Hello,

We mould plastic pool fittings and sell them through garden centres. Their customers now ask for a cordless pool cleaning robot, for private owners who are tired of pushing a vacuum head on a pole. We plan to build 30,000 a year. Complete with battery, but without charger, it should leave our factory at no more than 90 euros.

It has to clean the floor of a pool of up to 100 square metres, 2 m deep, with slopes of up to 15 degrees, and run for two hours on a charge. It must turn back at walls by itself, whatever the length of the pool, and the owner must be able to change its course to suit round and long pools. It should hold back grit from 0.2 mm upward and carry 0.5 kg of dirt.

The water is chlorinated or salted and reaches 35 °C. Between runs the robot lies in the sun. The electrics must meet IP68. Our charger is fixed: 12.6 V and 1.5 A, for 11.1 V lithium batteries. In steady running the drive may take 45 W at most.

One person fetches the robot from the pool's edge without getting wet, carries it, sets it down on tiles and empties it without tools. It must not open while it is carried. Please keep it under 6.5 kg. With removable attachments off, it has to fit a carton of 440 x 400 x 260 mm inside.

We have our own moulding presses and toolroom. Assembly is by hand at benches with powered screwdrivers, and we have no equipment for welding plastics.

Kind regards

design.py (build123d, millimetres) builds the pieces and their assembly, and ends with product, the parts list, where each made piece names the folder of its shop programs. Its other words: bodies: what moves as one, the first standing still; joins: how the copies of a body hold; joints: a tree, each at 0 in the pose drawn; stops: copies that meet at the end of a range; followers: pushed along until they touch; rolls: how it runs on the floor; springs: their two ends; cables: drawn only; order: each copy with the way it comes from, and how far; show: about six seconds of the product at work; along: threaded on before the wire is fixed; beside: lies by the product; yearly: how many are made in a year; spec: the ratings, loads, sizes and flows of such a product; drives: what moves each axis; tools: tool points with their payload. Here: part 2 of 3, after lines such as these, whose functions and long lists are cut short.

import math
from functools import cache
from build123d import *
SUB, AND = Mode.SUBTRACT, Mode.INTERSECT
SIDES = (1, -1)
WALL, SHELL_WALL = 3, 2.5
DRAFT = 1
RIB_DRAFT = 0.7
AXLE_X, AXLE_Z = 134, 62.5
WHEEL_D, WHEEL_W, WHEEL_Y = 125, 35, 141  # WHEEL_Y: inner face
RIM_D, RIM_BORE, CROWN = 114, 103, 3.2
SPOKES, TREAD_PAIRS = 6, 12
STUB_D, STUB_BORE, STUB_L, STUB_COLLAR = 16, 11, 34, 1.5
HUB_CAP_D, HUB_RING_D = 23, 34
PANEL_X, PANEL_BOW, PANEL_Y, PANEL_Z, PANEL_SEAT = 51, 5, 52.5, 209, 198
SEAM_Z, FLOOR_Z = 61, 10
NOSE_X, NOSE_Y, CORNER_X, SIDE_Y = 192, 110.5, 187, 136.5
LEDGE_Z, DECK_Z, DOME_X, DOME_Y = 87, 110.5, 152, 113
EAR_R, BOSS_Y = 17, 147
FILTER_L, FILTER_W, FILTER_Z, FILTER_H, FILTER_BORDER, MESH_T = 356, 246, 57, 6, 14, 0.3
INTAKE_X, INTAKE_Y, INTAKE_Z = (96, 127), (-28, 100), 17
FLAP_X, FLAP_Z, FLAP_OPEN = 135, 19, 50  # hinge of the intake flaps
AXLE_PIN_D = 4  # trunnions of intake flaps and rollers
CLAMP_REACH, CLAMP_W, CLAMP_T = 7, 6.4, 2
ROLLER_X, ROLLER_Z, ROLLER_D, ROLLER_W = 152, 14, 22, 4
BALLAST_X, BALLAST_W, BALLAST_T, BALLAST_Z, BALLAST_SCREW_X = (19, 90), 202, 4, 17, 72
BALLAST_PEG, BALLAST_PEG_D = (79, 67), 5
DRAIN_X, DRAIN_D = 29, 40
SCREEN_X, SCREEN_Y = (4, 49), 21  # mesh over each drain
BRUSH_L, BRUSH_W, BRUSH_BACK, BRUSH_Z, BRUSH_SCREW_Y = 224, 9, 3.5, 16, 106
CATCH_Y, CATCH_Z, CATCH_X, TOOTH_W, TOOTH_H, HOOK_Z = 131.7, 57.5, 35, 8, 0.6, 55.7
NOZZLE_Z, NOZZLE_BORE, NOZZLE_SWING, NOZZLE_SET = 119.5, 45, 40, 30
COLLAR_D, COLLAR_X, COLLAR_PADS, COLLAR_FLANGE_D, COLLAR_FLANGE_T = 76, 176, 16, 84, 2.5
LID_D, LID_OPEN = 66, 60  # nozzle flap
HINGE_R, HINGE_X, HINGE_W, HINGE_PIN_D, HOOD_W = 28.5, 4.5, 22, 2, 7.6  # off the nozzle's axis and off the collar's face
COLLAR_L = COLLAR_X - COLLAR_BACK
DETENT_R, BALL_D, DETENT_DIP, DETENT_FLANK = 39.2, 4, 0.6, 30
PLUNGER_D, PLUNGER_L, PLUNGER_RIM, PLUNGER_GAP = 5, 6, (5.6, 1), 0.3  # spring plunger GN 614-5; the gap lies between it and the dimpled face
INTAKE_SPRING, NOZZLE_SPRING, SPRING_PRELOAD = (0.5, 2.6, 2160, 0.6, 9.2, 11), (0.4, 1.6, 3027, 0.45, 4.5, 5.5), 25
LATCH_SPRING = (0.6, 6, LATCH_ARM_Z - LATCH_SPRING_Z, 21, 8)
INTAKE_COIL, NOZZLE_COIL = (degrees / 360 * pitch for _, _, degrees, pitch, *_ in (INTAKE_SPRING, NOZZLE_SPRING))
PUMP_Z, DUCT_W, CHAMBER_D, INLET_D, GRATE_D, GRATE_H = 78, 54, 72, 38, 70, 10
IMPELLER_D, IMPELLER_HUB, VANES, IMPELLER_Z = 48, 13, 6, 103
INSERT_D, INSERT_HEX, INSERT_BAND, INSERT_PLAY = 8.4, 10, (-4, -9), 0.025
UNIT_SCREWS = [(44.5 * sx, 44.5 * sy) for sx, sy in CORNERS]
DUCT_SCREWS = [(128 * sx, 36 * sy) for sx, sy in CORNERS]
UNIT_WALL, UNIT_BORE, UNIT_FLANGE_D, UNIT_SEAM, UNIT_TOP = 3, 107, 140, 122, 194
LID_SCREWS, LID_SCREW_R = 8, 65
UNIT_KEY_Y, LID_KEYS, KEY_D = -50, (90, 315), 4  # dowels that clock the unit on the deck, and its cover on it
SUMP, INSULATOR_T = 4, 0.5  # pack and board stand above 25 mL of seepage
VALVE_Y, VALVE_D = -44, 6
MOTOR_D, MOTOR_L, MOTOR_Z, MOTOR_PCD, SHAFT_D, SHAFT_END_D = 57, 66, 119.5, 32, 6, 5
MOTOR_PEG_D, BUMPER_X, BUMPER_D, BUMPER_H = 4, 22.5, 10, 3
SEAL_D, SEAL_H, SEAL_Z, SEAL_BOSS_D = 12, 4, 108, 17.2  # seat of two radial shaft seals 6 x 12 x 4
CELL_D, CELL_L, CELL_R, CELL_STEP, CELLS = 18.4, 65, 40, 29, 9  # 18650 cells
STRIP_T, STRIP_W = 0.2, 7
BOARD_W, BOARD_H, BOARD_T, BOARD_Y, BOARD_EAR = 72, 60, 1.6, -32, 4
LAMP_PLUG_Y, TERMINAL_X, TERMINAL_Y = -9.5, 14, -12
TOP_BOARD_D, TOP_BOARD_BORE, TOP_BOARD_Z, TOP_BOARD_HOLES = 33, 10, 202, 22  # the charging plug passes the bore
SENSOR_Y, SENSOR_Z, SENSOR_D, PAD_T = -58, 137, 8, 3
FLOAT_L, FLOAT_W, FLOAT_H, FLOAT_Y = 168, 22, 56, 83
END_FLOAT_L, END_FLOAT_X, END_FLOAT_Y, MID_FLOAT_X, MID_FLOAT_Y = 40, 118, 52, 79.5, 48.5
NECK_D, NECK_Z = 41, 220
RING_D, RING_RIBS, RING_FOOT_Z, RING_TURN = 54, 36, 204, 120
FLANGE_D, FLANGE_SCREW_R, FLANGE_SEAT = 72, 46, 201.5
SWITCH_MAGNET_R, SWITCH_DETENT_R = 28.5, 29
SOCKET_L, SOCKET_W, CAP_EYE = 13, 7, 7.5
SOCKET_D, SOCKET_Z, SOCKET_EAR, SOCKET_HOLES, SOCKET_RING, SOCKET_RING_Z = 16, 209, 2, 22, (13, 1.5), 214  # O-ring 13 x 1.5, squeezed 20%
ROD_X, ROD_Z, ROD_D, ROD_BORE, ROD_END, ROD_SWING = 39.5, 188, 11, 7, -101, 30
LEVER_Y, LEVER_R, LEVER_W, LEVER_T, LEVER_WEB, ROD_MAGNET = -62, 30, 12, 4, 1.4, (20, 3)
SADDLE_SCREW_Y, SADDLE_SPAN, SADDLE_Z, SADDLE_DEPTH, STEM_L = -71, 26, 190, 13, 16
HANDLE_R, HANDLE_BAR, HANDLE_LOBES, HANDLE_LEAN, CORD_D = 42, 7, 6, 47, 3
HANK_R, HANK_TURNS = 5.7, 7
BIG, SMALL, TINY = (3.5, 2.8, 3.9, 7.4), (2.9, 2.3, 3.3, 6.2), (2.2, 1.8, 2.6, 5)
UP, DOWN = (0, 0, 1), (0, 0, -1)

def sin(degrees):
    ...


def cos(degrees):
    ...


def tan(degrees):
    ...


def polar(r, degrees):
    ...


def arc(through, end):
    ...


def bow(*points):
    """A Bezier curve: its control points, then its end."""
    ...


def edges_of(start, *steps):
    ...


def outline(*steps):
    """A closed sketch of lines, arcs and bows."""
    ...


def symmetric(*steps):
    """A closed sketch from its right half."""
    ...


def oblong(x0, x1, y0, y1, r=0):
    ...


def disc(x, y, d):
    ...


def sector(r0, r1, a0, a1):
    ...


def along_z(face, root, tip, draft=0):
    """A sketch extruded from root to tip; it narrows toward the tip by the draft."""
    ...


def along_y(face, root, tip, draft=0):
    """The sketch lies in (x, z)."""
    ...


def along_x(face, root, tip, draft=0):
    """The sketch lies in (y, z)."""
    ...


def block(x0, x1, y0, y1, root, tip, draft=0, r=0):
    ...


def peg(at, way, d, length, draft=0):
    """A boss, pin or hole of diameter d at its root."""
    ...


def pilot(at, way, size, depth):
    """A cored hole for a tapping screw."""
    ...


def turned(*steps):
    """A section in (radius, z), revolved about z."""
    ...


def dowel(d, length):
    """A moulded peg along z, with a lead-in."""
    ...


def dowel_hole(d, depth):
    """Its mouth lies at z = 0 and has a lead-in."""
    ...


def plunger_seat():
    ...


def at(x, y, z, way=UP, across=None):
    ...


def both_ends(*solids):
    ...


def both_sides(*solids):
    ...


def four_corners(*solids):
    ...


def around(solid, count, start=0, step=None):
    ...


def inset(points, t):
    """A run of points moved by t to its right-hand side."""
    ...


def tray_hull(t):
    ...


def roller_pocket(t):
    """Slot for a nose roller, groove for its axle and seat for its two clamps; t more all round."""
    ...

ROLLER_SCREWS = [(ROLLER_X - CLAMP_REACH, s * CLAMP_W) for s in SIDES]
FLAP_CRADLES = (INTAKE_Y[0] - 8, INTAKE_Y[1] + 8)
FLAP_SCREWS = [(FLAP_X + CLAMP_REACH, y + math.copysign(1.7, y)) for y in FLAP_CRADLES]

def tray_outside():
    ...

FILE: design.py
@cache
def tray_room():
    floor = FLOOR_Z + WALL
    with BuildPart() as room:
        add(tray_hull(WALL))
        add(block(-240, 240, -180, 180, SEAM_Z, 100))
        add(both_ends(along_x(outline((CATCH_Y - 2.25, SEAM_Z + 1), (CATCH_Y, SEAM_Z - 2), (CATCH_Y + 3, SEAM_Z + 1)), -CATCH_X - 2, CATCH_X + 2)))  # lead-in of the latch's lip
        ear = along_x(outline((SIDE_Y - WALL - 0.8, 20), (SIDE_Y - WALL - 0.1, 82), (160, 82), (160, 20)), AXLE_X - EAR_R, AXLE_X + EAR_R)
        add(four_corners(ear), mode=SUB)
        # ribs that carry the filter and centre it and the body
        def rib(wall, edge, reach, top):
            side = along_x(outline((reach - 1, 5), (reach, FILTER_Z), (edge + 0.3, FILTER_Z), (edge + 1, top), (wall - WALL - 1.1, top), (wall - WALL - 0.3, SEAM_Z), (wall + 2, SEAM_Z), (wall + 2, 5)), -3, 3)
            return side.intersect(block(-1.25, 1.25, 100, 200, 5, 80, RIB_DRAFT)).solid()
        long_side = [rib(y, FILTER_W / 2, FILTER_W / 2 - 6, top).translate((x, 0, 0)) for x, y, top in ((57, SIDE_Y, SEAM_Z + 3.5), (AXLE_X - 9, SIDE_Y + 2, 74), (AXLE_X + 9, SIDE_Y + 2, 74))]
        short_side = rib(NOSE_X, FILTER_L / 2, FILTER_L / 2 - 6, SEAM_Z + 4).rotate(Axis.Z, -90).translate((0, 54, 0))
        add(four_corners(*long_side, short_side), mode=SUB)
        add(block(-BRUSH_W / 2 - 3, BRUSH_W / 2 + 3, -140, 140, floor - 1, BRUSH_Z + WALL, DRAFT), mode=SUB)
        # walls round the drains, which carry the screens
        (x0, x1), y = SCREEN_X, SCREEN_Y
        add(both_ends(block(x0, x1, -y, y, floor - 1, BRUSH_Z + WALL, DRAFT, 4).cut(block(x0 + 4, x1 - 2.4, 2.4 - y, y - 2.4, BRUSH_Z + WALL + 1, floor - 2, DRAFT, 2))), mode=SUB)
        # intake rims, flap cradles, roller hoods, bosses, floor ribs and pads under the ballast
        (x0, x1), (y0, y1) = INTAKE_X, INTAKE_Y
        rim = block(x0 - WALL, x1 + WALL, y0 - WALL, y1 + WALL, floor - 1, INTAKE_Z, DRAFT, 5)
        seat, r = FLAP_Z + AXLE_PIN_D / 2 + 0.2, AXLE_PIN_D / 2 + 0.15
        notch = along_y(outline((FLAP_X - r - 0.1, seat + 1), (FLAP_X - r, FLAP_Z), arc((FLAP_X, FLAP_Z - r), (FLAP_X + r, FLAP_Z)), (FLAP_X + r + 0.1, seat + 1)), -60, 130)
        cradles = [block(FLAP_X - 9, FLAP_X + CLAMP_REACH, y - 1.6, y + 1.6, floor - 1, seat, DRAFT).cut(notch) for y in FLAP_CRADLES]
        bosses = [(x, y, seat, SMALL) for x, y in FLAP_SCREWS] + [(x, y, 24.5, SMALL) for x, y in ROLLER_SCREWS] + [(0, BRUSH_SCREW_Y, 25, SMALL)]
        pads = [block(BALLAST_X[0] + 4, BALLAST_X[1] - 4, y - 1, y + 1, floor - 1, BALLAST_Z, DRAFT) for y in (-90, -45, 45, 90)]
        pads += [block(BALLAST_X[1] + 4, 150, y - 1, y + 1, floor - 1, floor + 7, DRAFT) for y in (-60, -90)] + [block(x - 1, x + 1, s * 104, s * 140, floor - 1, floor + 12, DRAFT) for x in (30, 85) for s in SIDES]
        add(both_ends(rim, *cradles, *roller_pocket(2.2), *pads, *[peg((x, y, z), DOWN, size[3], z - floor + 1, -DRAFT) for x, y, z, size in bosses]), mode=SUB)
        add(both_ends(peg((BALLAST_SCREW_X, 0, floor - 1), UP, BIG[3] + 0.3, BALLAST_Z + BALLAST_T - 0.1 - floor + 1, DRAFT), peg((*BALLAST_PEG, floor - 1), UP, BALLAST_PEG_D - 0.2, 9, DRAFT)), mode=SUB)
        add(both_ends(*[pilot((x, y, seat + 1), DOWN, SMALL, seat + 1 - FLOOR_Z - 1.8) for x, y in FLAP_SCREWS], pilot((BALLAST_SCREW_X, 0, 22), DOWN, BIG, 22 - FLOOR_Z - 1.6)))
    return room.part


def make_tray():
    """The grey chassis, in which the dirt stays."""
    with BuildPart() as tray:
        add(tray_outside())
        add(tray_room(), mode=SUB)
    return tray.part


# ---------------------------------------------------------------- wheels

def make_wheel():
    """Axis z, from the inner face outward."""
    r, mid, web, bore, hub, lip = WHEEL_D / 2, WHEEL_W / 2, 14, STUB_D / 2 + 0.2, HUB_RING_D / 2, RIM_BORE / 2
    hub_from, hub_to = BOSS_Y + STUB_COLLAR + 0.3 - WHEEL_Y, SIDE_Y + STUB_L - 0.5 - WHEEL_Y
    crown = lambda t: [(r - CROWN - t, 1), arc((r - t, mid), (r - CROWN - t, WHEEL_W - 1))]
    with BuildPart() as wheel:
        add(turned((r - 5, 0), (r - CROWN - 0.4, 0), *crown(0), (RIM_D / 2 + 0.9, WHEEL_W - 0.2), (RIM_D / 2, WHEEL_W), (lip + 0.8, WHEEL_W), (lip, WHEEL_W - 0.8), (lip - 0.4, web + WALL),
                   (hub + 0.4, web + WALL), (hub, hub_to + 0.7), (hub - 1.3, hub_to + 2), (12.8, hub_to + 2), (12.6, hub_to), (bore + 0.12, hub_to), (bore, mid), (bore + 0.12, hub_from), (bore + 2.4, hub_from),
                   (bore + 2.7, hub_to - 1.8), (hub - 2.6, hub_to - 1.8), (hub - 2.3, web), (lip + 2.6, web), (lip + 3, WHEEL_W - WALL), (r - 5.33, WHEEL_W - WALL)))
        # six U-shaped ribs that meet in pairs as spokes
        half, centre, fork, top = 180 / SPOKES, 39, 15, WHEEL_W - 1.5
        dish = turned((hub + 1, web + 1), (hub + 1, 23), (30, 27), arc((38, top - 2.2), (46, top)), (lip + 1, top), (lip + 1, web + 1))
        touch = (centre - fork * sin(half), fork * cos(half))
        far = (touch[0] + 26 * cos(half), touch[1] + 26 * sin(half))
        pocket = along_z(outline(far, touch, arc((centre - fork, 0), (touch[0], -touch[1])), (far[0], -far[1]), (centre + 30, 0)), WHEEL_W, web, DRAFT)
        moat = peg((0, 0, web), UP, 60, 24, -DRAFT).cut(*around(peg((centre, 0, web - 1), UP, 2 * fork + 7, 26, DRAFT), SPOKES, half))
        add(dish.cut(moat, *around(pocket, SPOKES, half)))
        core = along_z(oblong(32, lip + 4, -2.1, 2.1, 1), web - 1, top, DRAFT).cut(along_y(outline((31, 24.5), (44, top - 2.6), (60, top - 2.6), (60, 40), (31, 40)), -5, 5))
        add(around(core, SPOKES), mode=SUB)
        # tread: long and short grooves from both edges
        under = turned((40, -6), (r - CROWN - 1, -6), *crown(0.6), (r - CROWN - 1, WHEEL_W + 6), (40, WHEEL_W + 6))
        groove = lambda z0, z1, w: along_x(oblong(-w / 2, w / 2, z0, z1, 1.6), 56, 66).cut(under)
        step = 360 / TREAD_PAIRS
        grooves = [(groove(mid + 1.5, 40, 6), 0), (groove(mid + 7.5, 40, 4), step / 2), (groove(-5, mid - 2.5, 6), step * 0.75), (groove(-5, mid - 8, 4), step / 4)]
        add([g for tool, start in grooves for g in around(tool, TREAD_PAIRS, start)], mode=SUB)
    return wheel.part


def make_stub_axle():
    # a hollow journal, clamped between tray and hub cap and lubricated by the water
    r, bore, collar = STUB_D / 2, STUB_BORE / 2, BOSS_Y - SIDE_Y + 0.2
    with BuildPart() as stub:
        add(turned((bore + 0.15, 0), (r - 0.6, 0), (r - 0.14, 0.5), (r, collar), (r + 3, collar), (r + 3, collar + STUB_COLLAR), (r + 0.05, collar + STUB_COLLAR), (r - 0.18, STUB_L - 0.5), (r - 0.6, STUB_L), (bore + 0.25, STUB_L), (bore, collar)))
    return stub.part


def make_hub_cap():
    # z = 0 bears on the stub axle
    r, stem = HUB_CAP_D / 2, 11
    with BuildPart() as cap:
        add(turned((0, 8), bow((r - 4, 8), (r - 0.8, 5.6)), (r - 0.1, 4.6), (r, 0), (r - 2, 0), (r - 2.2, 4), bow((r - 5, 5.8), (0, 5.8))))
        add(peg((0, 0, 6.2), DOWN, BIG[3] + 0.2, stem + 6.2, DRAFT))
        rib = outline((2.5, 6.2), (r - 3.5, 5.8), (r - 1.5, 4.2), (r - 1.5, 0), (STUB_BORE / 2, 0), (STUB_BORE / 2 - 0.2, -8), (2.5, -9))
        add(around(along_y(rib, -2, 2).intersect(block(0, r, -0.9, 0.9, 7, -12, RIB_DRAFT)).solid(), 4, 45))
        add(pilot((0, 0, -stem), UP, BIG, stem + 5), mode=SUB)
    return cap.part


# ---------------------------------------------------------------- inside the tray

def filter_mesh_outline():
    x, y = FILTER_L / 2 - FILTER_BORDER + 5, FILTER_W / 2 - FILTER_BORDER + 5
    return oblong(-x, x, -y, y, 4)


def make_filter_mesh():
    with BuildPart() as mesh:
        add(along_z(filter_mesh_outline(), 0, MESH_T))
    return mesh.part


def make_drain_screen():
    # the filter's mesh over a drain, so that the dirt stays in the tray
    with BuildPart() as screen:
        add(block(*SCREEN_X, -SCREEN_Y, SCREEN_Y, 0, MESH_T, r=4))
    return screen.part


def make_filter_frame():
    x, y, bar = FILTER_L / 2, FILTER_W / 2, 3.5
    rib = PUMP_Z - GRATE_H - FILTER_Z - 0.3
    with BuildPart() as frame:
        add(block(-x, x, -y, y, 0, 2.5, DRAFT, 14))
        add(block(4.6 - x, x - 4.6, 9.8 - y, y - 9.8, 2, FILTER_H, DRAFT, 6))
        add(block(8.4 - x, x - 8.4, 13.6 - y, y - 13.6, FILTER_H + 1, 2.5, DRAFT, 2), mode=SUB)
        add(four_corners(block(bar, x - FILTER_BORDER, bar, y - FILTER_BORDER, 3, -1, DRAFT)), mode=SUB)
        add(four_corners(peg((x - 6.5, y - 6, 2), UP, 4, 3.5, DRAFT)) + both_sides(block(-24, -10, y - 5, y - 3, 2, FILTER_H - 0.5, DRAFT)))  # pips and tabs
        add(both_sides(*[peg((u, y - 4, 2), UP, 3, 2, DRAFT) for u in (0, 7)]))
        # upright ribs on the bars bear on the pump's grate and keep the mesh off it; the fingers take the frame by their two ears
        long_rib = along_y(symmetric((x - 10, 2), (x - 10, 4), (x - 40, rib)), -2, 2).intersect(block(-x, x, -1, 1, 2, 20, RIB_DRAFT))
        cross_rib = along_x(symmetric((y - 14, 2), (y - 14, 4), (y - 26, rib + 6), (y - 56, rib + 6), (y - 62, rib)), -2, 2).intersect(block(-1, 1, -y, y, 2, 20, RIB_DRAFT))
        add([long_rib.solid(), cross_rib.solid()])
        add(make_filter_mesh(), mode=SUB)
    return frame.part


def make_intake_flap():
    """Origin on the hinge."""
    x0, r = INTAKE_X[0] - 4 - FLAP_X, AXLE_PIN_D / 2
    y0, y1 = FLAP_CRADLES[0] + 2.2, FLAP_CRADLES[1] - 2.2
    tail = ((FLAP_Z - FLOOR_Z - WALL) - 1.5 * cos(FLAP_OPEN)) / sin(FLAP_OPEN)
    with BuildPart() as flap:
        add(along_z(outline((x0, y0), (0, y0), (0, y1 - INTAKE_COIL - 2.6), (-6.7, y1 - INTAKE_COIL - 2.6), (-6.7, y1), (x0, y1)), 0, -2))
        add(peg((0, y0 - 5.5, 0), (0, 1, 0), 2 * r - 0.1, y1 - y0 + 11))
        add([block(x, x + 1.4, y0 + 1, y1 - 6, -0.5, 2.5, DRAFT) for x in (x0 + 1, x0 + 20)])
        add([block(x0 + 1.2, -4, y - 0.7, y + 0.7, -0.5, 2.2, DRAFT) for y in (y0 + 2, 2, 34, 66, y1 - 7)])
        add([block(0, tail, 18, 95, 0, -1.5), block(-9.7, -6.75, y1 - 1.05, y1 - 0.05, -0.5, 1.8, DRAFT)])  # stop, and the lip that keeps the spring's leg on
    return flap.part


def make_pivot_clamp():
    # origin on the screw; holds a trunnion of a flap or roller in its cradle
    with BuildPart() as clamp:
        with BuildSketch():
            with Locations((-3.2, 0)):
                RectangleRounded(CLAMP_REACH + 7.4, CLAMP_W, 1.5)
            Circle(SMALL[2] / 2, mode=SUB)
        extrude(amount=CLAMP_T)
    return clamp.part


def make_nose_roller():
    r, w, a = ROLLER_D / 2, ROLLER_W / 2, AXLE_PIN_D / 2 - 0.05
    with BuildPart() as roller:
        add(turned((0.9, 0), (1, 9.5), (a - 0.3, 9.5), (a - 0.1, 9), (a, w + 0.3), (3.5, w + 0.3), (3.6, 1), (r - 3.6, 1), (r - 3.4, w), (r - w, w), arc((r, 0), (r - w, -w)),
                   (r - 3.4, -w), (r - 3.6, -1), (3.6, -1), (3.5, -w - 0.3), (a, -w - 0.3), (a - 0.1, -9), (a - 0.3, -9.5), (1, -9.5)))
    return roller.part


def ballast_outline():
    """Origin on the screw; the notch clears the drain."""
    x0, x1, y, notch = BALLAST_X[0] - BALLAST_SCREW_X, BALLAST_X[1] - BALLAST_SCREW_X, BALLAST_W / 2, 22
    return [(x0, -y, 6), (x1, -y, 6), (x1, y, 6), (x0, y, 6), (x0, notch, 6), (x0 + 31, notch, 4), (x0 + 31, -notch, 4), (x0, -notch, 6)]


BALLAST_HOLES = [(0, 0, BIG[3] + 0.6), (BALLAST_PEG[0] - BALLAST_SCREW_X, BALLAST_PEG[1], BALLAST_PEG_D)]


def make_ballast_plate():
    """Keeps the robot wheels down under water."""
    corners = ballast_outline()
    with BuildPart() as plate:
        with BuildSketch() as sketch:
            Polygon(*[c[:2] for c in corners], align=None)
            for x, y, r in corners:
                fillet(sketch.vertices().sort_by_distance((x, y))[0], r)
            for x, y, d in BALLAST_HOLES:
                with Locations((x, y)):
                    Circle(d / 2, mode=SUB)
        extrude(amount=BALLAST_T)
    return plate.part


def make_drain_valve():
    # an umbrella under the tray's floor: its stretched stem and the suction shut it, and the water's weight opens it on lifting
    with BuildPart() as valve:
        add(turned((0, -1.6), (4, -1.6), (DRAIN_D / 2, -0.8), (DRAIN_D / 2, 0), (1.95, 0), (1.95, WALL - 0.3), (2.6, WALL - 0.3), (2.6, WALL + 0.6), (1.2, WALL + 3.5), (0, WALL + 3.5)))
    return valve.part


def make_brush():
    with BuildPart() as brush:
        add(block(-BRUSH_W / 2, BRUSH_W / 2, -BRUSH_L / 2, BRUSH_L / 2, 0, -BRUSH_BACK, r=2))
        add([peg((0, s * BRUSH_SCREW_Y, 0), DOWN, SMALL[2], BRUSH_BACK) for s in SIDES], mode=SUB)
        add([peg((1.8 * (-1) ** k, 6 * k, -BRUSH_BACK), DOWN, 3, BRUSH_Z - BRUSH_BACK) for k in range(-16, 17)])
    return brush.part


def torsion_spring(wire, r, degrees, pitch, first, last):
    rise = pitch * degrees / 360
    end = Vector(*polar(r, degrees), rise)
    with BuildPart() as spring:
        with BuildSketch(Plane((r, 0, 0), z_dir=(0, 2 * math.pi * r, pitch))):
            Circle(wire / 2)
        sweep(path=Edge.make_helix(pitch, rise, r), is_frenet=True)
        add(peg((r, 0.05, 0), (0, -1, 0), wire * 0.96, first + 0.05))
        add(peg(end - Vector(*polar(0.05, degrees + 90)), (*polar(1, degrees + 90), 0), wire * 0.96, last + 0.05))
    return spring.part


def coil_spring(wire, outside, fitted, *_):
    with BuildPart() as spring:
        with BuildSketch():
            Circle(outside / 2)
            Circle(outside / 2 - wire, mode=SUB)
        extrude(amount=fitted)
    return spring.part


def make_intake_spring():
    return torsion_spring(*INTAKE_SPRING)


def make_nozzle_spring():
    return torsion_spring(*NOZZLE_SPRING)


def make_latch_spring():
    return coil_spring(*LATCH_SPRING)


# ---------------------------------------------------------------- nozzles

def dimple(x, y, z):
    """A shallow cone for a detent ball, in a face that looks down."""
    deep = DETENT_DIP + BALL_D / 2 * (1 / cos(DETENT_FLANK) - 1)
    return peg((x, y, z - 0.1), UP, 2 * (deep + 0.1) / tan(DETENT_FLANK), deep - 0.1, 90 - DETENT_FLANK)


def hinge_bore():
    """Along x through both lugs: the grooved pin's nominal size, with a lead-in."""
    r, x = HINGE_PIN_D / 2, HINGE_W / 2 + 3.3
    return at(0, -HINGE_R, COLLAR_L + HINGE_X, (1, 0, 0)) * turned((0, -x - 1), (r, -x - 1), (r, x - 0.5), (r + 0.6, x + 0.1), (r + 0.6, x + 2), (0, x + 2))

def make_nozzle_collar():
    """Axis z, from the back; the flap's hinge lies toward -y."""
    r, bore, face, tube = COLLAR_D / 2 - 0.8, NOZZLE_BORE / 2, COLLAR_L, NOZZLE_BORE / 2 + 2.75
    with BuildPart() as collar:
        add(turned((r - 2.2, 0), (COLLAR_FLANGE_D / 2, 0), (COLLAR_FLANGE_D / 2, COLLAR_FLANGE_T), (r + 0.1, COLLAR_FLANGE_T), (r - 0.3, face - 3), (r - 2.6, face), (bore, face), (bore, face - 2.4), (tube - 0.2, face - 2.4),
                   (tube, 0.6), (tube + 0.5, 0), (tube + 1.9, 0), (tube + 2.2, face - 2.4), (r - 3.9, face - 2.4), (r - 2.6, face - 4)))
        pad = turned((r - 1, 2), (r + 0.9, 2), (r + 0.5, face - 2.8), (r - 1.6, face - 0.3), (r - 3, face - 1)).intersect(block(30, 45, -3.4, 3.4, 1, face + 1, DRAFT)).solid()
        add(around(pad, COLLAR_PADS, 180 / COLLAR_PADS))
        # stop tab and detent dimples
        add(along_z(sector(40, 46, 86, 94), 0, COLLAR_FLANGE_T))
        add([dimple(*polar(DETENT_R, a), 0) for a in range(-NOZZLE_SWING, NOZZLE_SWING + 1, 10)], mode=SUB)
        z = face + HINGE_X
        lug = outline((-HINGE_R - 3.2, face - 1), (-HINGE_R + 3.3, face - 1), (-HINGE_R + 3.1, z), arc((-HINGE_R, z + 3.1), (-HINGE_R - 3.1, z)))
        add([along_x(lug, s * (HINGE_W / 2 + 0.3), s * (HINGE_W / 2 + 3.3)).intersect(block(s * (HINGE_W / 2 + 0.25), s * (HINGE_W / 2 + 3.3), -40, -20, face - 1, z + 4, RIB_DRAFT)).solid() for s in SIDES])
        add(hinge_bore(), mode=SUB)
        # cradle that keeps the spring's coil in line until the pin is in
        add(block(-1.2, 1.2, -HINGE_R - 2.1, -HINGE_R + 2.1, face - 1, z - 1.2, DRAFT).cut(peg((-2, -HINGE_R, z), (1, 0, 0), 2 * NOZZLE_SPRING[1] + NOZZLE_SPRING[0] + 0.3, 4)))
    return collar.part


def make_nozzle_flap():
    """z = 0 is the collar's face."""
    r, chord, roof, hood = LID_D / 2, 4 - HINGE_R, 1.8, HOOD_W / 2
    tail = (HINGE_X + roof * cos(LID_OPEN)) / sin(LID_OPEN)
    knuckle = lambda d, half: peg((-half, -HINGE_R, HINGE_X), (1, 0, 0), d, 2 * half)
    with BuildPart() as flap:
        add(turned((0, 0), (r, 0), (r - 0.05, 2.6), (r - 1.2, 3.8), (28, 3.8), (27.4, 3), (24.6, 2.9), (23.6, 2), (0, 2)))
        add(along_z(sector(26.6, 31, -43, 223), -1, 1.6), mode=SUB)
        add(block(-40, 40, -40, chord + 0.1, 6, -1, DRAFT), mode=SUB)
        leaf = knuckle(6.2, 15).fuse(block(-15, 15, -HINGE_R, chord + 2.2, 1.6, HINGE_X - 0.2))
        add([leaf.intersect(block(-HINGE_W / 2, HINGE_W / 2, -40, 0, 1, 9, DRAFT)).solid(), knuckle(8.4, hood)])
        # hood over the spring, with the tail that stops the flap
        add([block(-hood, hood, -HINGE_R - reach, -HINGE_R, HINGE_X + low, HINGE_X + 4) for reach, low in ((tail, roof), (4.3, 0))])
        add(block(1.4 - hood, hood - 1.4, -40, -HINGE_R + 2.5, -1, HINGE_X + roof, DRAFT), mode=SUB)
        add(knuckle(HINGE_PIN_D + 0.3, 20), mode=SUB)
    return flap.part


# ---------------------------------------------------------------- pump

GRATE_SCREW_Y = CHAMBER_D / 2 + 4.5


def duct(t):
    """Pump chamber and both ducts, t inside their outer face."""
    top, end = DECK_Z - WALL + t, DOME_X - 3.2 + t
    p = inset([(end, 93.5), (134, 93.5), (68, PUMP_Z), (0, PUMP_Z)], t)
    side = along_y(symmetric((end, top), *p[:3]), -40, 40).intersect(block(-160, 160, t - DUCT_W / 2 - WALL, DUCT_W / 2 + WALL - t, top + 0.5, 70, DRAFT)).solid()
    return [side, peg((0, 0, top), DOWN, CHAMBER_D + 2 * (WALL - t) + 0.8, top - PUMP_Z - t, DRAFT)]


def make_pump_casing():
    top, floor = DECK_Z - WALL, PUMP_Z + WALL
    with BuildPart() as casing:
        add(duct(0))
        with BuildSketch(Plane.XY.offset(top)):
            Rectangle(2 * (DOME_X - 3.2), DUCT_W + 12)
            Circle(CHAMBER_D / 2 + 11)
            for x, y in UNIT_SCREWS + DUCT_SCREWS:
                with Locations((x, y - math.copysign(8, y))):
                    RectangleRounded(12, 28, 5)
            with Locations(*UNIT_SCREWS, *DUCT_SCREWS):
                Circle(BIG[2] / 2, mode=SUB)
        extrude(amount=-WALL)
        add([peg((0, s * GRATE_SCREW_Y, PUMP_Z), UP, SMALL[3], top - PUMP_Z - 1, -RIB_DRAFT) for s in SIDES])
        add(duct(WALL), mode=SUB)
        add([hole for s in SIDES for hole in (pilot((0, s * GRATE_SCREW_Y, PUMP_Z), UP, SMALL, 10), peg((0, s * GRATE_SCREW_Y, top), DOWN, 4, top - PUMP_Z - 12, RIB_DRAFT))], mode=SUB)
        # bell-mouthed inlet; its collar is the diverter's bearing
        add(turned((INLET_D / 2, floor - 1), (INLET_D / 2 + 2.3, floor - 1), (INLET_D / 2 + 2.3, floor + 1.6), (INLET_D / 2 + 1.8, floor + 2.2), (INLET_D / 2, floor + 2.2)))
        r = INLET_D / 2 + 0.1
        add(turned((0, PUMP_Z), (r + WALL, PUMP_Z), arc((r + 0.9, PUMP_Z + 0.9), (r + 0.1, floor)), (r, floor + 3), (0, floor + 3)), mode=SUB)
    return casing.part


def grate_room():
    return turned((0, 1), (GRATE_D / 2 - 2 + 1 / 7, 1), (GRATE_D / 2 - 3, WALL - GRATE_H), (0, WALL - GRATE_H))


def make_pump_grate():
    """z = 0 lies against the casing. The slots run on up the side wall, so water comes from all round; the filter's ribs bear on the bars."""
    r, slot, bar = GRATE_D / 2, 6, 2
    with BuildPart() as grate:
        add(turned((0, 0), (r, 0), (r - 1.5, -GRATE_H), (0, -GRATE_H)))
        with BuildSketch():
            SlotCenterToCenter(2 * GRATE_SCREW_Y, 10, rotation=90)
            with Locations((0, GRATE_SCREW_Y), (0, -GRATE_SCREW_Y)):
                Circle(SMALL[2] / 2, mode=SUB)
        extrude(amount=-2)
        add(grate_room(), mode=SUB)
        add(four_corners(*[block(bar / 2 + k * (slot + bar), (k + 1) * (slot + bar) - bar / 2, WALL / 2, r + 1, -GRATE_H - 1, -2.2, RIB_DRAFT) for k in range(4)]), mode=SUB)
    return grate.part


def diverter_window():
    return along_z(sector(30, 40, -50, 50), 30, 1.8, DRAFT)


def make_diverter():
    """A drum with one window round the impeller. The tongue in the window turns the swirl outward and is dragged against a stop, so reversing the motor changes the outlet."""
    r, high, hub = CHAMBER_D / 2 - 0.4, DECK_Z - 2 * WALL - PUMP_Z - 0.5, INLET_D / 2 + 2.6
    with BuildPart() as drum:
        add(turned((hub, 0), (r - 0.45, 0), (r, high), (r - 1.7, high), (r - 2.4, 1.8), (hub, 1.8)))
        add(diverter_window(), mode=SUB)
        add(block(IMPELLER_D / 2 + 2.5, r - 0.8, -1.3, 1.3, 1, high, RIB_DRAFT))
    return drum.part


def shaft_section(play):
    return disc(0, 0, SHAFT_END_D + 2 * play).cut(oblong(SHAFT_END_D / 2 - 0.5 + play, 5, -5, 5)).face()


def insert_sections():
    """Across the hub insert: its round ends, its hexagon and its flatted bore."""
    return disc(0, 0, INSERT_D), outline(*[polar(INSERT_HEX / 2 / cos(30), a) for a in range(0, 360, 60)]), shaft_section(INSERT_PLAY)


def insert_outside():
    end, hexagon, _ = insert_sections()
    return along_z(end, 0, -IMPELLER_HUB).fuse(along_z(hexagon, *INSERT_BAND))


def make_hub_insert():
    """Moulded into the impeller: the nut clamps it on the shaft's shoulder, metal on metal, and its hexagon drives the vanes."""
    with BuildPart() as insert:
        add(insert_outside())
        add(along_z(insert_sections()[2], 0, -IMPELLER_HUB), mode=SUB)
    return insert.part


def make_impeller():
    """z = 0 lies at the shaft's shoulder. Straight vanes pump alike both ways."""
    r, hub = IMPELLER_D / 2, IMPELLER_HUB
    with BuildPart() as impeller:
        add(turned((0, 0), (r, 0), (r, -2), (9, -2), (7.5, -3.5), (7.2, -hub + 3), (6, -hub), (0, -hub)))
        vane = along_y(outline((6, -1), (r - 0.1, -1), (r - 0.4, -19), (14, -19), (9, -10), (6, -10)), -2, 2).intersect(block(0, 30, -1.05, 1.05, 0, -20, RIB_DRAFT)).solid()
        add(around(vane, VANES, 30))
        add(insert_outside(), mode=SUB)
    return impeller.part


# ---------------------------------------------------------------- sealed unit

UNIT_FLOOR = DECK_Z + UNIT_WALL
PACK_Z = UNIT_FLOOR + SUMP
CELL_Z = PACK_Z + STRIP_T
PAD_Z = CELL_Z + CELL_L + STRIP_T
CELL_ANGLES = [90 + (k - CELLS // 2) * CELL_STEP for k in range(CELLS)]
LID_SCREW_PLACES = [polar(LID_SCREW_R, (k + 0.5) * 360 / LID_SCREWS) for k in range(LID_SCREWS)]
FLANGE_SCREWS = [polar(FLANGE_SCREW_R, a) for a in range(45, 360, 90)]
UNIT_RING = (112, 3)  # O-ring 112 x 3, squeezed 23%
MAGNET_BOSS_D, MAGNET_D, MAGNET_L = 8.4, 6, 8  # 7 mT at the Hall switch when on, 0.5 when off


def make_unit_base():
    """Only the shaft passes its wall: the motor stands on two pegs, its pilot in the seals' bore, and the cover clamps it down."""
    r, flange, groove = UNIT_BORE / 2, UNIT_FLANGE_D / 2, UNIT_RING[0] / 2
    seat, boss, under, floor = MOTOR_D / 2, SEAL_BOSS_D / 2, MOTOR_Z - UNIT_WALL, UNIT_SEAM - 2.3
    with BuildPart() as base:
        add(turned((SHAFT_D / 2 + 0.5, SEAL_Z), (SHAFT_D / 2 + 0.5, SEAL_Z - WALL), (boss - 0.8, SEAL_Z - WALL), (boss - 0.2, SEAL_Z - WALL + 0.6), (boss, under), (seat - 3, under), (seat - 2.8, DECK_Z),
                   (r + 2.8, DECK_Z), (r + 2.9, floor - 4.2), (r + 4, floor - 3.2), (groove + 5, floor - 3.2), (groove + 7.5, UNIT_SEAM - 4), (flange - 0.1, UNIT_SEAM - 4), (flange, UNIT_SEAM),
                   (groove + 3.95, UNIT_SEAM), (groove + 3.9, floor + 0.5), bow((groove + 3.9, floor), (groove + 3.4, floor)), (groove + 0.4, floor), bow((groove - 0.1, floor), (groove - 0.1, floor + 0.5)), (groove - 0.15, UNIT_SEAM),
                   (r, UNIT_SEAM), (r - 0.2, UNIT_FLOOR), (seat + 0.2, UNIT_FLOOR), (seat, MOTOR_Z), (SEAL_D / 2 + 0.5, MOTOR_Z), (SEAL_D / 2 + 0.06, MOTOR_Z - 0.8), (SEAL_D / 2, SEAL_Z + 1.5 * SEAL_H), (SEAL_D / 2, SEAL_Z)))
        # screw bosses, each tied to the wall by a gusset
        for x, y in LID_SCREW_PLACES + UNIT_SCREWS:
            add([peg((x, y, DECK_Z), UP, BIG[3], 8, -DRAFT), block(r + 1.5, math.hypot(x, y) - 2.5, -1, 1, DECK_Z, floor - 1.5, -DRAFT).rotate(Axis.Z, math.degrees(math.atan2(y, x)))])
        add([pilot((x, y, UNIT_SEAM), DOWN, BIG, 10.1) for x, y in LID_SCREW_PLACES] + [pilot((x, y, DECK_Z), UP, BIG, 8.8) for x, y in UNIT_SCREWS], mode=SUB)
        # pegs for motor, deck and cover
        add([Pos(s * MOTOR_PCD / 2, 0, MOTOR_Z) * dowel(MOTOR_PEG_D - 0.1, 5) for s in SIDES])
        add([at(0, UNIT_KEY_Y, DECK_Z, DOWN) * dowel(KEY_D, 2.8), *(Pos(*polar(LID_SCREW_R, a), UNIT_SEAM) * dowel(KEY_D, 3.4) for a in LID_KEYS)])
        # a rib under each cell keeps the pack out of the sump
        add([block(CELL_R - 7, CELL_R + 7, -1, 1, UNIT_FLOOR - 1, PACK_Z - INSULATOR_T, DRAFT).rotate(Axis.Z, a) for a in CELL_ANGLES])
        # slotted posts for the control board; their backs key the pack
        for s in SIDES:
            add(block(s * (BOARD_W / 2 - 1.8), s * (BOARD_W / 2 + 2.2), BOARD_Y - BOARD_T - 1.9, BOARD_Y + 3.6, UNIT_FLOOR - 1, PACK_Z + 19, RIB_DRAFT))
            add(block(s * 30, s * (BOARD_W / 2 + 0.45), BOARD_Y - BOARD_T - 0.35, BOARD_Y + 0.35, PACK_Z + 20, PACK_Z, RIB_DRAFT), mode=SUB)
    return base.part


def sensor_seat(reach=3):
    return [peg((0, SENSOR_Y, SENSOR_Z), (0, 1, 0), SENSOR_D + 0.3, 5.5), peg((0, SENSOR_Y, SENSOR_Z), (0, -1, 0), SENSOR_D + 4.6, reach)]


def make_unit_cover():
    """Clear all over: its neck is the clear centre of the switch, through which the lamps shine."""
    r, flange, neck, ceiling = UNIT_BORE / 2 + 0.5, UNIT_FLANGE_D / 2, NECK_D / 2, UNIT_TOP - UNIT_WALL
    with BuildPart() as cover:
        add(turned((r + 0.6, UNIT_SEAM), (flange, UNIT_SEAM), (flange - 0.1, UNIT_SEAM + 3.5), (r + 3.6, UNIT_SEAM + 3.5), (r + 2.5, UNIT_TOP - 4), arc((r + 1.3, UNIT_TOP - 1.2), (r - 1.5, UNIT_TOP)), (neck + 0.5, UNIT_TOP),
                   (neck, NECK_Z - 0.6), (neck - 0.6, NECK_Z), (0, NECK_Z), (0, NECK_Z - UNIT_WALL), (neck - 3, NECK_Z - UNIT_WALL), (neck - 2.5, ceiling), (r - 2.6, ceiling), (r - 1.1, ceiling - 1.5), (r, UNIT_SEAM + 0.6)))
        add([peg((x, y, UNIT_SEAM), UP, BIG[2], 4) for x, y in LID_SCREW_PLACES], mode=SUB)
        add([at(*polar(LID_SCREW_R, a), UNIT_SEAM, DOWN) * dowel_hole(KEY_D + 0.3, 4) for a in LID_KEYS] + [Pos(0, VALVE_Y, UNIT_TOP) * dowel_hole(VALVE_D, 4)], mode=SUB)
        # notched rim round the charging socket's mouth
        x, y, seat, bore = SOCKET_W / 2, SOCKET_L / 2, SOCKET_Z + SOCKET_EAR, SOCKET_D / 2 + 0.05
        add(block(-x - 2, x + 2, -y - 2, y + 2, NECK_Z - 1, NECK_Z + 2, DRAFT))
        add([block(-x, x, -y, y, NECK_Z - UNIT_WALL, NECK_Z + 3, -0.5, 1.5), block(0, x + 3, -0.9, 0.9, NECK_Z + 3, NECK_Z + 1, DRAFT)], mode=SUB)
        # inside: the socket's sleeve and bosses, bosses of the lamp board
        add(turned((bore + 0.5, seat), (bore + 2, seat), (bore + 2.1, NECK_Z - 2), (bore, NECK_Z - 2), (bore, seat + 1)))
        bosses = [(s * TOP_BOARD_HOLES / 2, 0, TOP_BOARD_Z + BOARD_T) for s in SIDES] + [(0, s * SOCKET_HOLES / 2, seat) for s in SIDES]
        add([peg(p, UP, TINY[3], NECK_Z - 2 - p[2], -RIB_DRAFT) for p in bosses])
        add([pilot(p, UP, TINY, min(12.5, NECK_Z - UNIT_WALL - p[2])) for p in bosses], mode=SUB)
        # ribs that hold down pack, control board and motor, and three that centre the motor's top
        top = MOTOR_Z + MOTOR_L
        add([block(CELL_R - 4.5, CELL_R + 4.5, -1, 1, ceiling + 1, PAD_Z + PAD_T * 2 / 3, DRAFT).rotate(Axis.Z, a) for a in (5, 34, 146, 175)])
        add([block(s * 33 - 1, s * 33 + 1, BOARD_Y - 5, BOARD_Y + 4, ceiling + 1, PACK_Z + BOARD_H + 0.4, DRAFT) for s in SIDES])
        add(four_corners(block(BUMPER_X - 3.8, BUMPER_X + 3.8, 1, 3.2, ceiling + 1, top + 0.8 * BUMPER_H, DRAFT)))
        guide = along_y(outline((MOTOR_D / 2 + 0.1, ceiling + 1), (MOTOR_D / 2 + 0.2, top - 3), (MOTOR_D / 2 + 1.2, top - 5), (MOTOR_D / 2 + 3, top - 5), (MOTOR_D / 2 + 5, ceiling + 1)), -2, 2)
        guide = guide.intersect(block(20, 40, -1, 1, ceiling + 1, top - 6, DRAFT)).solid()
        add([guide.rotate(Axis.Z, a) for a in (90 - 2.5 * CELL_STEP, 90 + 2.5 * CELL_STEP, 270)])
        # seat of the water sensor, low on the wall, where no air gathers
        add(block(-8, 8, SENSOR_Y - 1, SENSOR_Y + 2.5, UNIT_SEAM + 3, SENSOR_Z + 8, DRAFT))
        add(sensor_seat(), mode=SUB)
        # outside: track, stops and detent well of the switch ring, bosses of its flange
        clear = RING_TURN / 2 + math.degrees(math.asin(MAGNET_BOSS_D / 2 / SWITCH_MAGNET_R))
        add(along_z(sector(SWITCH_MAGNET_R - 1.7, SWITCH_MAGNET_R + 0.7, clear, 360 - clear), UNIT_TOP - 1, RING_FOOT_Z - 0.2, RIB_DRAFT))
        add([peg((-SWITCH_DETENT_R, 0, UNIT_TOP - 1), UP, PLUNGER_D + 3.9, RING_FOOT_Z - PLUNGER_GAP - UNIT_TOP + 1, DRAFT)] + [peg((x, y, UNIT_TOP - 1), UP, SMALL[3] + 0.3, FLANGE_SEAT - UNIT_TOP + 1, DRAFT) for x, y in FLANGE_SCREWS])
        add([Pos(-SWITCH_DETENT_R, 0, RING_FOOT_Z - PLUNGER_GAP) * plunger_seat(), peg((-SWITCH_DETENT_R, 0, RING_FOOT_Z - PLUNGER_L), DOWN, PLUNGER_D - 0.4, 4, DRAFT)], mode=SUB)
        add([pilot((x, y, FLANGE_SEAT), DOWN, SMALL, 8.2) for x, y in FLANGE_SCREWS], mode=SUB)
    return cover.part


def make_motor_stator():
    """z = 0 is the mounting face."""
    r = MOTOR_D / 2
    with BuildPart() as stator:
        add(turned((SHAFT_D / 2 + 0.05, -2.5), (SEAL_D / 2 - 0.05, -2.5), (SEAL_D / 2 - 0.05, 0), (r - 1, 0), (r, 1), (r, MOTOR_L - 1), (r - 1, MOTOR_L), (8, MOTOR_L), (7, MOTOR_L + 3), (0, MOTOR_L + 3), (0, MOTOR_L + 1),
                   (SHAFT_D / 2 + 0.05, MOTOR_L + 1), (SHAFT_D / 2 + 0.05, MOTOR_L - 4), (r - 8, MOTOR_L - 4), (r - 8, 8), (SHAFT_D / 2 + 0.05, 8)))
        add([peg((s * MOTOR_PCD / 2, 0, 0), UP, MOTOR_PEG_D, 7) for s in SIDES], mode=SUB)
        add([block(s * TERMINAL_X - 2, s * TERMINAL_X + 2, TERMINAL_Y, TERMINAL_Y + 0.8, MOTOR_L, MOTOR_L + 3.5) for s in SIDES])
    return stator.part


def make_motor_rotor():
    shoulder = IMPELLER_Z - MOTOR_Z
    with BuildPart() as rotor:
        add(turned((0, shoulder), (SHAFT_D / 2, shoulder), (SHAFT_D / 2, 8.2), (6, 8.2), (6, 10), (17, 10), (MOTOR_D / 2 - 8.5, 14), (MOTOR_D / 2 - 8.5, 44), (17, 48), (7, 48), (7, MOTOR_L - 4.2), (SHAFT_D / 2, MOTOR_L - 4.2), (SHAFT_D / 2, MOTOR_L + 0.5), (0, MOTOR_L + 0.5)))
        add(along_z(shaft_section(0), shoulder, shoulder - 12.6))
        add(peg((0, 0, shoulder - 12.6), DOWN, 3.99, 7))
    return rotor.part


def make_lip_seal():
    with BuildPart() as seal:
        add(turned((SHAFT_D / 2, 1), (4, 0), (4.6, 2.8), (5, 2.8), (5, 0), (SEAL_D / 2 + 0.12, 0), (SEAL_D / 2 + 0.12, SEAL_H), (SHAFT_D / 2 + 0.4, SEAL_H)))
    return seal.part


def make_cell():
    r = CELL_D / 2
    with BuildPart() as cell:
        add(turned((0, 0), (r - 0.4, 0), (r, 0.5), (r, CELL_L - 1.7), (r - 0.4, CELL_L - 1.2), (3.3, CELL_L - 1.2), (3.3, CELL_L), (0, CELL_L)))
    return cell.part


def make_cell_holder():
    places = [polar(CELL_R, a) for a in CELL_ANGLES]
    with BuildPart() as holder:
        add([peg((x, y, 0), UP, CELL_D + 3.2, 8, DRAFT) for x, y in places])
        add([peg((x, y, 0), UP, CELL_D + 0.4, 8, RIB_DRAFT) for x, y in places], mode=SUB)
    return holder.part


def strip_outline(cells):
    """A welded link along that many cells, centred on +y."""
    angles = [90 + (k - (cells - 1) / 2) * CELL_STEP for k in range(cells)]
    angles = [angles[0] - 7, *angles[1:-1], angles[-1] + 7]
    return [polar(CELL_R + STRIP_W / 2, a) for a in angles] + [polar(CELL_R - STRIP_W / 2, a) for a in angles[::-1]]


def strip(cells):
    with BuildPart() as link:
        with BuildSketch():
            Polygon(*strip_outline(cells), align=None)
        extrude(amount=STRIP_T)
    return link.part


def make_end_strip():
    return strip(3)


def make_link_strip():
    return strip(6)


PAD_SECTOR = (CELL_R - 5.5, CELL_R + 6, CELL_ANGLES[1] - 6, CELL_ANGLES[-2] + 6)
INSULATOR_SECTOR = (CELL_R - 9.5, CELL_R + 9.5, CELL_ANGLES[0] - 10, CELL_ANGLES[-1] + 10)


def make_pack_pad():
    with BuildPart() as pad:
        with BuildSketch():
            add(sector(*PAD_SECTOR))
        extrude(amount=PAD_T)
    return pad.part


def make_pack_insulator():
    """Stuck over the pack's lower strips."""
    with BuildPart() as film:
        with BuildSketch():
            add(sector(*INSULATOR_SECTOR))
        extrude(amount=INSULATOR_T)
    return film.part


def make_protection_module():
    with BuildPart() as module:
        add(block(-25, 25, -8, 8, 0, 1.2))
        add([block(x - 2.5, x + 2.5, 0, 6, 1.2, 2.9) for x in (-11, -4, 4, 11)] + [block(-4, 4, -6, -2, 1.2, 2.6)])
    return module.part


BOARD_Z = PACK_Z + BOARD_H / 2
HALL_AT = (BOARD_W / 2 + BOARD_EAR - 2.5, ROD_Z - LEVER_R - BOARD_Z)


def board_outline():
    """An ear brings the wall sensor's chip in line with the rod's magnet."""
    x, y, ear, middle = BOARD_W / 2, BOARD_H / 2, BOARD_EAR, HALL_AT[1]
    return [(-x, -y), (x, -y), (x, middle - 5 - 2 * ear), (x + ear, middle - 5), (x + ear, middle + 5), (x, middle + 5 + 2 * ear), (x, y), (-x, y)]


def make_control_board():
    with BuildPart() as board:
        with BuildSketch():
            Polygon(*board_outline(), align=None)
        extrude(amount=BOARD_T)
    return board.part


def make_lamp_board():
    with BuildPart() as board:
        with BuildSketch():
            Circle(TOP_BOARD_D / 2)
            Circle(TOP_BOARD_BORE / 2, mode=SUB)
            with GridLocations(TOP_BOARD_HOLES, 0, 2, 1):
                Circle(1.35, mode=SUB)
        extrude(amount=BOARD_T)
    return board.part


def make_water_sensor():
    """An optical prism; z = 0 bears on the cover."""
    with BuildPart() as sensor:
        add(turned((0, -8), (SENSOR_D / 2, -8), (SENSOR_D / 2, 0), (SENSOR_D / 2 + 2, 0), (SENSOR_D / 2 + 2, 2), (3.5, 2), (0, 5.5)))
    return sensor.part


def make_charging_socket():
    """Sealed by an O-ring in the cover's sleeve; two screws through its ears take the plug's push."""
    r, top, ring, groove = SOCKET_D / 2 - 0.05, NECK_Z - UNIT_WALL - 0.2 - SOCKET_Z, SOCKET_RING_Z - SOCKET_Z, SOCKET_D / 2 + 0.05 - 0.8 * SOCKET_RING[1]
    with BuildPart() as socket:
        with BuildSketch():
            SlotCenterToCenter(SOCKET_HOLES, 6, rotation=90)
            with GridLocations(0, SOCKET_HOLES, 1, 2):
                Circle(TINY[2] / 2, mode=SUB)
        extrude(amount=SOCKET_EAR)
        add(turned((0, 0), (r, 0), (r, ring - 1), (groove, ring - 1), (groove, ring + 1), (r, ring + 1), (r, top - 0.5), (r - 0.5, top), (0, top)))
        add([peg((0, s * 3, 2), UP, 2, 6) for s in SIDES], mode=SUB)
    return socket.part


def make_relief_valve():
    """z = 0 bears on the cover. The water presses it shut; gas from a failing cell lifts it."""
    r = VALVE_D / 2 * 1.12
    with BuildPart() as valve:
        add(turned((0, 2.5), (4, 2.5), (5.5, 1), (5.5, 0), (r, 0), (r, -UNIT_WALL), (r + 0.4, -UNIT_WALL), (r + 0.4, -UNIT_WALL - 0.6), (2, -UNIT_WALL - 2.5), (0, -UNIT_WALL - 2.5)))
    return valve.part


def foam_bar(length):
    """Buoyancy high in the hull: it rights the robot, and leaves it 7.5 N of weight under water."""
    with BuildPart() as foam:
        Box(length, FLOAT_W, FLOAT_H, align=(Align.CENTER, Align.CENTER, Align.MIN))
    return foam.part


def make_float():
    return foam_bar(FLOAT_L)


def make_end_float():
    return foam_bar(END_FLOAT_L)


# ---------------------------------------------------------------- switch, wall sensor, handle

def make_switch_ring():
    """z = 0 is the underside of its foot; drawn at OFF."""
    r, top = RING_D / 2 - 0.7, NECK_Z + 0.5 - RING_FOOT_Z
    magnet = polar(SWITCH_MAGNET_R, -RING_TURN / 2)
    with BuildPart() as ring:
        add(turned((r - 2, 0), (32.5, 0), (32.5, 2.55), (r + 0.2, 2.55), (r, top - 1.2), (r - 1.2, top), (NECK_D / 2 + 0.3, top), (NECK_D / 2 + 0.3, top - 2.4), (r - 2.3, top - 2.4)))
        rib = along_y(outline((r - 1, 2), (r + 1, 2), (r + 0.8, top - 2.2), (r - 0.4, top - 0.9), (r - 1, top - 1.5)), -2, 2).intersect(block(20, 30, -1.3, 1.3, 1, top, RIB_DRAFT)).solid()
        add(around(rib, RING_RIBS))
        add(block(r - 4.6, r - 1.6, -0.6, 0.6, top - 0.5, top + 0.4).rotate(Axis.Z, 180 - RING_TURN / 2))  # pointer
        # magnet pocket and detent dimples
        add(peg((*magnet, 0.5), DOWN, MAGNET_BOSS_D, MAGNET_L + 0.5, RIB_DRAFT))
        add([peg((*magnet, -MAGNET_L), UP, MAGNET_D + 0.35, MAGNET_L, RIB_DRAFT)] + [dimple(*polar(SWITCH_DETENT_R, a), 0) for a in (180, 180 - RING_TURN)], mode=SUB)
    return ring.part


def make_switch_flange():
    """z = 0 bears on the unit's cover."""
    r, top = FLANGE_D / 2, PANEL_Z - FLANGE_SEAT
    with BuildPart() as flange:
        add(turned((r - 2.3, 0), (r + 0.1, 0), (r, top - 0.6), (r - 0.6, top), (RING_D / 2 + 0.8, top), (RING_D / 2 + 0.8, top - 2.3), (r - 2.5, top - 2.3)))
        with BuildSketch():  # ears
            with PolarLocations(FLANGE_SCREW_R - 7, 4, 45):
                SlotCenterToCenter(14, 8)
            Circle(r - 1, mode=SUB)
            with Locations(*FLANGE_SCREWS):
                Circle(SMALL[2] / 2, mode=SUB)
        extrude(amount=2)
        marks = range(180 - RING_TURN // 2, 181 + RING_TURN // 2, 15)
        add([peg((*polar(31.5, a), top - 0.2), UP, 3.6 if a in (marks[0], marks[-1]) else 1.9, 0.9 if a in (marks[0], marks[-1]) else 0.6, 35) for a in marks])
    return flange.part


def cap_hollow():
    return block(1.4 - SOCKET_W / 2, SOCKET_W / 2 - 1.4, 1.4 - SOCKET_L / 2, SOCKET_L / 2 - 1.4, -4.4, 2, DRAFT, 0.8)


def make_socket_cap():
    """z = 0 bears on the socket's rim."""
    x, y = SOCKET_W / 2, SOCKET_L / 2
    ring = lambda grow, z: oblong(-x - grow, x + grow, -y - grow, y + grow, 1.5 + grow).translate((0, 0, z)).outer_wire()
    with BuildPart() as cap:
        add(block(-x - 1, x + 1, -y - 1.2, y + 1.2, 0, 4.5, r=1))
        # a hollow plug that seals on one bead, and comes out with about 15 N
        add(Solid.make_loft([ring(-0.1, 0), ring(-0.1, -1.6), ring(0.35, -2.2), ring(0.35, -2.9), ring(-0.5, -4.4)], ruled=True))
        add(cap_hollow(), mode=SUB)
        add(along_y(outline((-3.6, 4), (3.6, 4), (3.6, CAP_EYE), arc((0, CAP_EYE + 3.6), (-3.6, CAP_EYE))), -2.8, 2.8))
        add(peg((0, -4, CAP_EYE), (0, 1, 0), 3.2, 8), mode=SUB)
    return cap.part


def make_sensor_rod():
    """Axis z, from the lever outward; the magnet hangs toward -y, and its weight helps the plate upright."""
    length, d, deep = LEVER_Y - ROD_END, ROD_MAGNET[0], LEVER_T - LEVER_WEB
    with BuildPart() as rod:
        add(peg((0, 0, 0), UP, ROD_D + 0.1, length, 0.5))
        add([block(-LEVER_W / 2, LEVER_W / 2, -LEVER_R, LEVER_W / 2, 0, -LEVER_T, DRAFT, 5.5), peg((0, -LEVER_R, 0), DOWN, d + 4, LEVER_T, DRAFT)])
        # the plate's barbs click behind the step between the two bores
        add([peg((0, 0, -LEVER_T), UP, ROD_BORE + 1, LEVER_T + length - STEM_L, 0.5), peg((0, 0, length), DOWN, ROD_BORE - 0.1, STEM_L + 0.1, 0.5), block(-1.7, 1.7, -4.15, 4.15, length, length - 7, 0.5)], mode=SUB)
        add([peg((0, -LEVER_R, -LEVER_T), UP, d + 0.2, deep), block(2 - LEVER_W / 2, LEVER_W / 2 - 2, d / 2 + 2 - LEVER_R, -LEVER_W / 2, -LEVER_T, -LEVER_WEB, DRAFT, 1)], mode=SUB)
    return rod.part


SADDLE_STOP = LEVER_W / 2 / cos(ROD_SWING) + SADDLE_DEPTH * tan(ROD_SWING)


def make_rod_saddle():
    # origin on the rod's axis at the lever
    r, top, y0 = ROD_D / 2 + 0.3, SADDLE_Z - ROD_Z, SADDLE_SCREW_Y - LEVER_Y - 4
    stop = SADDLE_STOP
    trough = lambda r, z: outline((-r - 0.1, z), (-r, 0), arc((0, -r), (r, 0)), (r + 0.1, z))
    with BuildPart() as saddle:
        add([block(-SADDLE_SPAN / 2 - 4, SADDLE_SPAN / 2 + 4, y0, -0.3, top, top - WALL, r=2), block(-stop - 2.3, stop + 2.3, -2.6, 6.6, top, -SADDLE_DEPTH, DRAFT)])
        add(along_y(trough(r + 2.2, top), y0 + 0.1, -1).intersect(block(-15, 15, y0 + 0.1, 5, top, -15, DRAFT)).solid())
        add([block(-stop - 0.28, stop + 0.28, -0.6, 4.6, top + 1, -SADDLE_DEPTH - 0.5, DRAFT), along_y(trough(r, top + 1), y0 - 1, 0)], mode=SUB)
        add([peg((s * SADDLE_SPAN / 2, SADDLE_SCREW_Y - LEVER_Y, top), DOWN, SMALL[2], 4) for s in SIDES], mode=SUB)
    return saddle.part


def make_swinging_plate():
    """Its keyed stem, along -x, plugs into the sensor rod before use. It leans in the passing water; lighter than water, it stands up at a wall."""
    blade = outline((0, 23), bow((-20, 42), (-42, 64)), bow((-42, 110), (-20, 122)), (0, 124), (28, 102), bow((16, 70), (14, 30)))
    with BuildPart() as plate:
        add([along_z(blade, 0, 3), block(0.5, 14, -5, 32, 0, 3, r=2)])
        # stem: a key with a spine, and a fork whose barbs spring 0.4 and click into the rod
        catch = 0.4 - STEM_L
        half = [(2, 3.95), (-4.5, 3.95), (-5.5, 2.85), (catch, 2.85), (catch - 0.35, 3.35), (catch - 1, 3.35), (catch - 3.5, 2.3), (catch - 3.5, 1.15), (-5.5, 1.15)]
        add(along_z(outline(*half, arc((-4.35, 0), (-5.5, -1.15)), *[(x, -y) for x, y in half[-2::-1]]), 0, 3))
        add(along_x(outline((-2.6, 2), (2.6, 2), (2.6, 3), arc((0, 4.7), (-2.6, 3))), -4, 2))
        add(along_x(outline((-5, 2), (5, 2), (5, 3), arc((0, 4.4), (-5, 3))), 1, 13))
        for step, z in ((0.78, 2.4), (0.55, 1.8)):
            add(along_z(scale(blade.translate((6, -78)), step, about=(0, 0, 0), mode=Mode.PRIVATE).face().translate((-6, 78)), z, 4), mode=SUB)
    return plate.part

def make_handle():
    # a six-lobed ring on which the cord is wound
    lobe, half = 10, 180 / HANDLE_LOBES
    centre, hollow = Vector(HANDLE_R - lobe, 0), Vector(*polar(60.5, half))
    turn = centre + (hollow - centre).normalized() * lobe
    valley = hollow - hollow.normalized() * (hollow - turn).length
    at = lambda v, a: tuple(v.rotate(Axis.Z, a))
    back = Vector(turn.X, -turn.Y)
    steps = [s for a in range(0, 360, int(2 * half)) for s in (arc(polar(HANDLE_R, a), at(turn, a)), arc(at(valley, a), at(back, a + 2 * half)))]
    path = Wire(edges_of(at(back, 0), *steps))
    with BuildPart() as handle:
        with BuildSketch(Plane(path @ 0, z_dir=path % 0)):
            Circle(HANDLE_BAR / 2)
        sweep(path=path)
        with Locations(polar(HANDLE_R - lobe - 0.6, 2 * half)):
            Torus(lobe, 2.2)
        with BuildSketch(Plane(path @ 0, x_dir=(path % 0).cross(Vector(UP)), z_dir=path % 0)):
            Polygon((-1.1, -1.2), (1.1, -1.2), (1.3, HANDLE_BAR), (-1.3, HANDLE_BAR), align=None)
        sweep(path=path, mode=SUB)
    return handle.part


def make_pole_hook():
    """Two straps hold it on the end of a pole, which lies along its rails; it draws the floating handle in."""
    with BuildPart() as hook:
        add(along_z(outline((0, -11), (105, -11), arc((127, 11), (105, 33)), (80, 33), arc((75, 28), (80, 23)), (105, 23), arc((117, 11), (105, -1)), (76, -1), (68, 11), (0, 11)), 0, 5))
        add([block(0.3, 64, s * 7.8, s * 10.8, 4, 10, DRAFT) for s in SIDES])
        add([block(x, x + 18, s * 9.6, s * 12, 11, -1) for x in (8, 38) for s in SIDES], mode=SUB)  # notches for the straps
    return hook.part


def make_cord_hank():
    pitch, steps = (CORD_D + 0.1) / 2, []
    for k in range(2 * HANK_TURNS):
        end, y = (-1) ** k, (k + 0.5 - HANK_TURNS) * pitch
        x = end * (33.4 + y * y / 48)
        steps += [(x, y - pitch / 2, end * HANK_R), arc((x + end * math.hypot(HANK_R, pitch / 2), y, 0), (x, y + pitch / 2, -end * HANK_R))]
    path = Wire(edges_of((-30, -HANK_TURNS * pitch, HANK_R), *steps, (30, HANK_TURNS * pitch, HANK_R)))
    with BuildPart() as hank:
        with BuildSketch(Plane(path @ 0, z_dir=path % 0)):
            Circle(CORD_D / 2)
        sweep(path=path)
    return hank.part


# ---------------------------------------------------------------- standard parts

def pan_screw(d, length, head, high, point):
    with BuildPart() as screw:
        add(turned((0, -length), (d * (0.1 if point > 1 else 0.39), -length), (d / 2, point - length), (d / 2, 0), (head / 2, 0), (head / 2, high * 0.58), (head * 0.34, high), (0, high)))
        add([block(-w, w, -h, h, high, high * 0.45) for w, h in ((head / 4, d / 9), (d / 9, head / 4))], mode=SUB)
    return screw.part


def tapping_screw(size, length):
    d = size[0]
    return pan_screw(d, length, round(1.89 * d, 1), 0.83 * d, 0.8 * d)


def washer(bore, outside, thick):
    with BuildPart() as ring:
        with BuildSketch():
            Circle(outside / 2)
            Circle(bore / 2, mode=SUB)
        extrude(amount=thick)
    return ring.part


def make_lock_nut():
    with BuildPart() as nut:
        with BuildSketch():
            RegularPolygon(3.5, 6, major_radius=False)
        extrude(amount=3.2)
        add(peg((0, 0, 3.2), UP, 6.6, 1.8, 15))
        add(peg((0, 0, 0), UP, 4, 5), mode=SUB)
    return nut.part


def round_bar(d, length):
    with BuildPart() as bar:
        Cylinder(d / 2, length, align=(Align.CENTER, Align.CENTER, Align.MIN))
    return bar.part


def make_bumper():
    with BuildPart() as bumper:
        add(peg((0, 0, 0), DOWN, BUMPER_D, BUMPER_H, 15))
    return bumper.part


def make_hinge_pin():
    r = HINGE_PIN_D / 2
    with BuildPart() as pin:
        add(turned((0, 0), (r - 0.3, 0), (r, 0.8), (r, 25), (r + 0.04, 25.3), (r + 0.04, 27.7), (r - 0.2, 28), (0, 28)))
    return pin.part


def make_plunger():
    """z = 0 is its face; its spring, 3.3 to 6.5 N over 1.4, is not drawn"""
    r, (rim, deep) = PLUNGER_D / 2, PLUNGER_RIM
    with BuildPart() as sleeve:
        add(turned((0, -PLUNGER_L), (r - 0.4, -PLUNGER_L), (r, 0.5 - PLUNGER_L), (r, -deep), (rim / 2, -deep), (rim / 2, 0), (BALL_D / 2 + 0.03, 0), (BALL_D / 2 + 0.03, 0.8 - PLUNGER_L), (0, 0.8 - PLUNGER_L)))
    return sleeve.part


def make_ball():
    with BuildPart() as ball:
        Sphere(BALL_D / 2)
    return ball.part
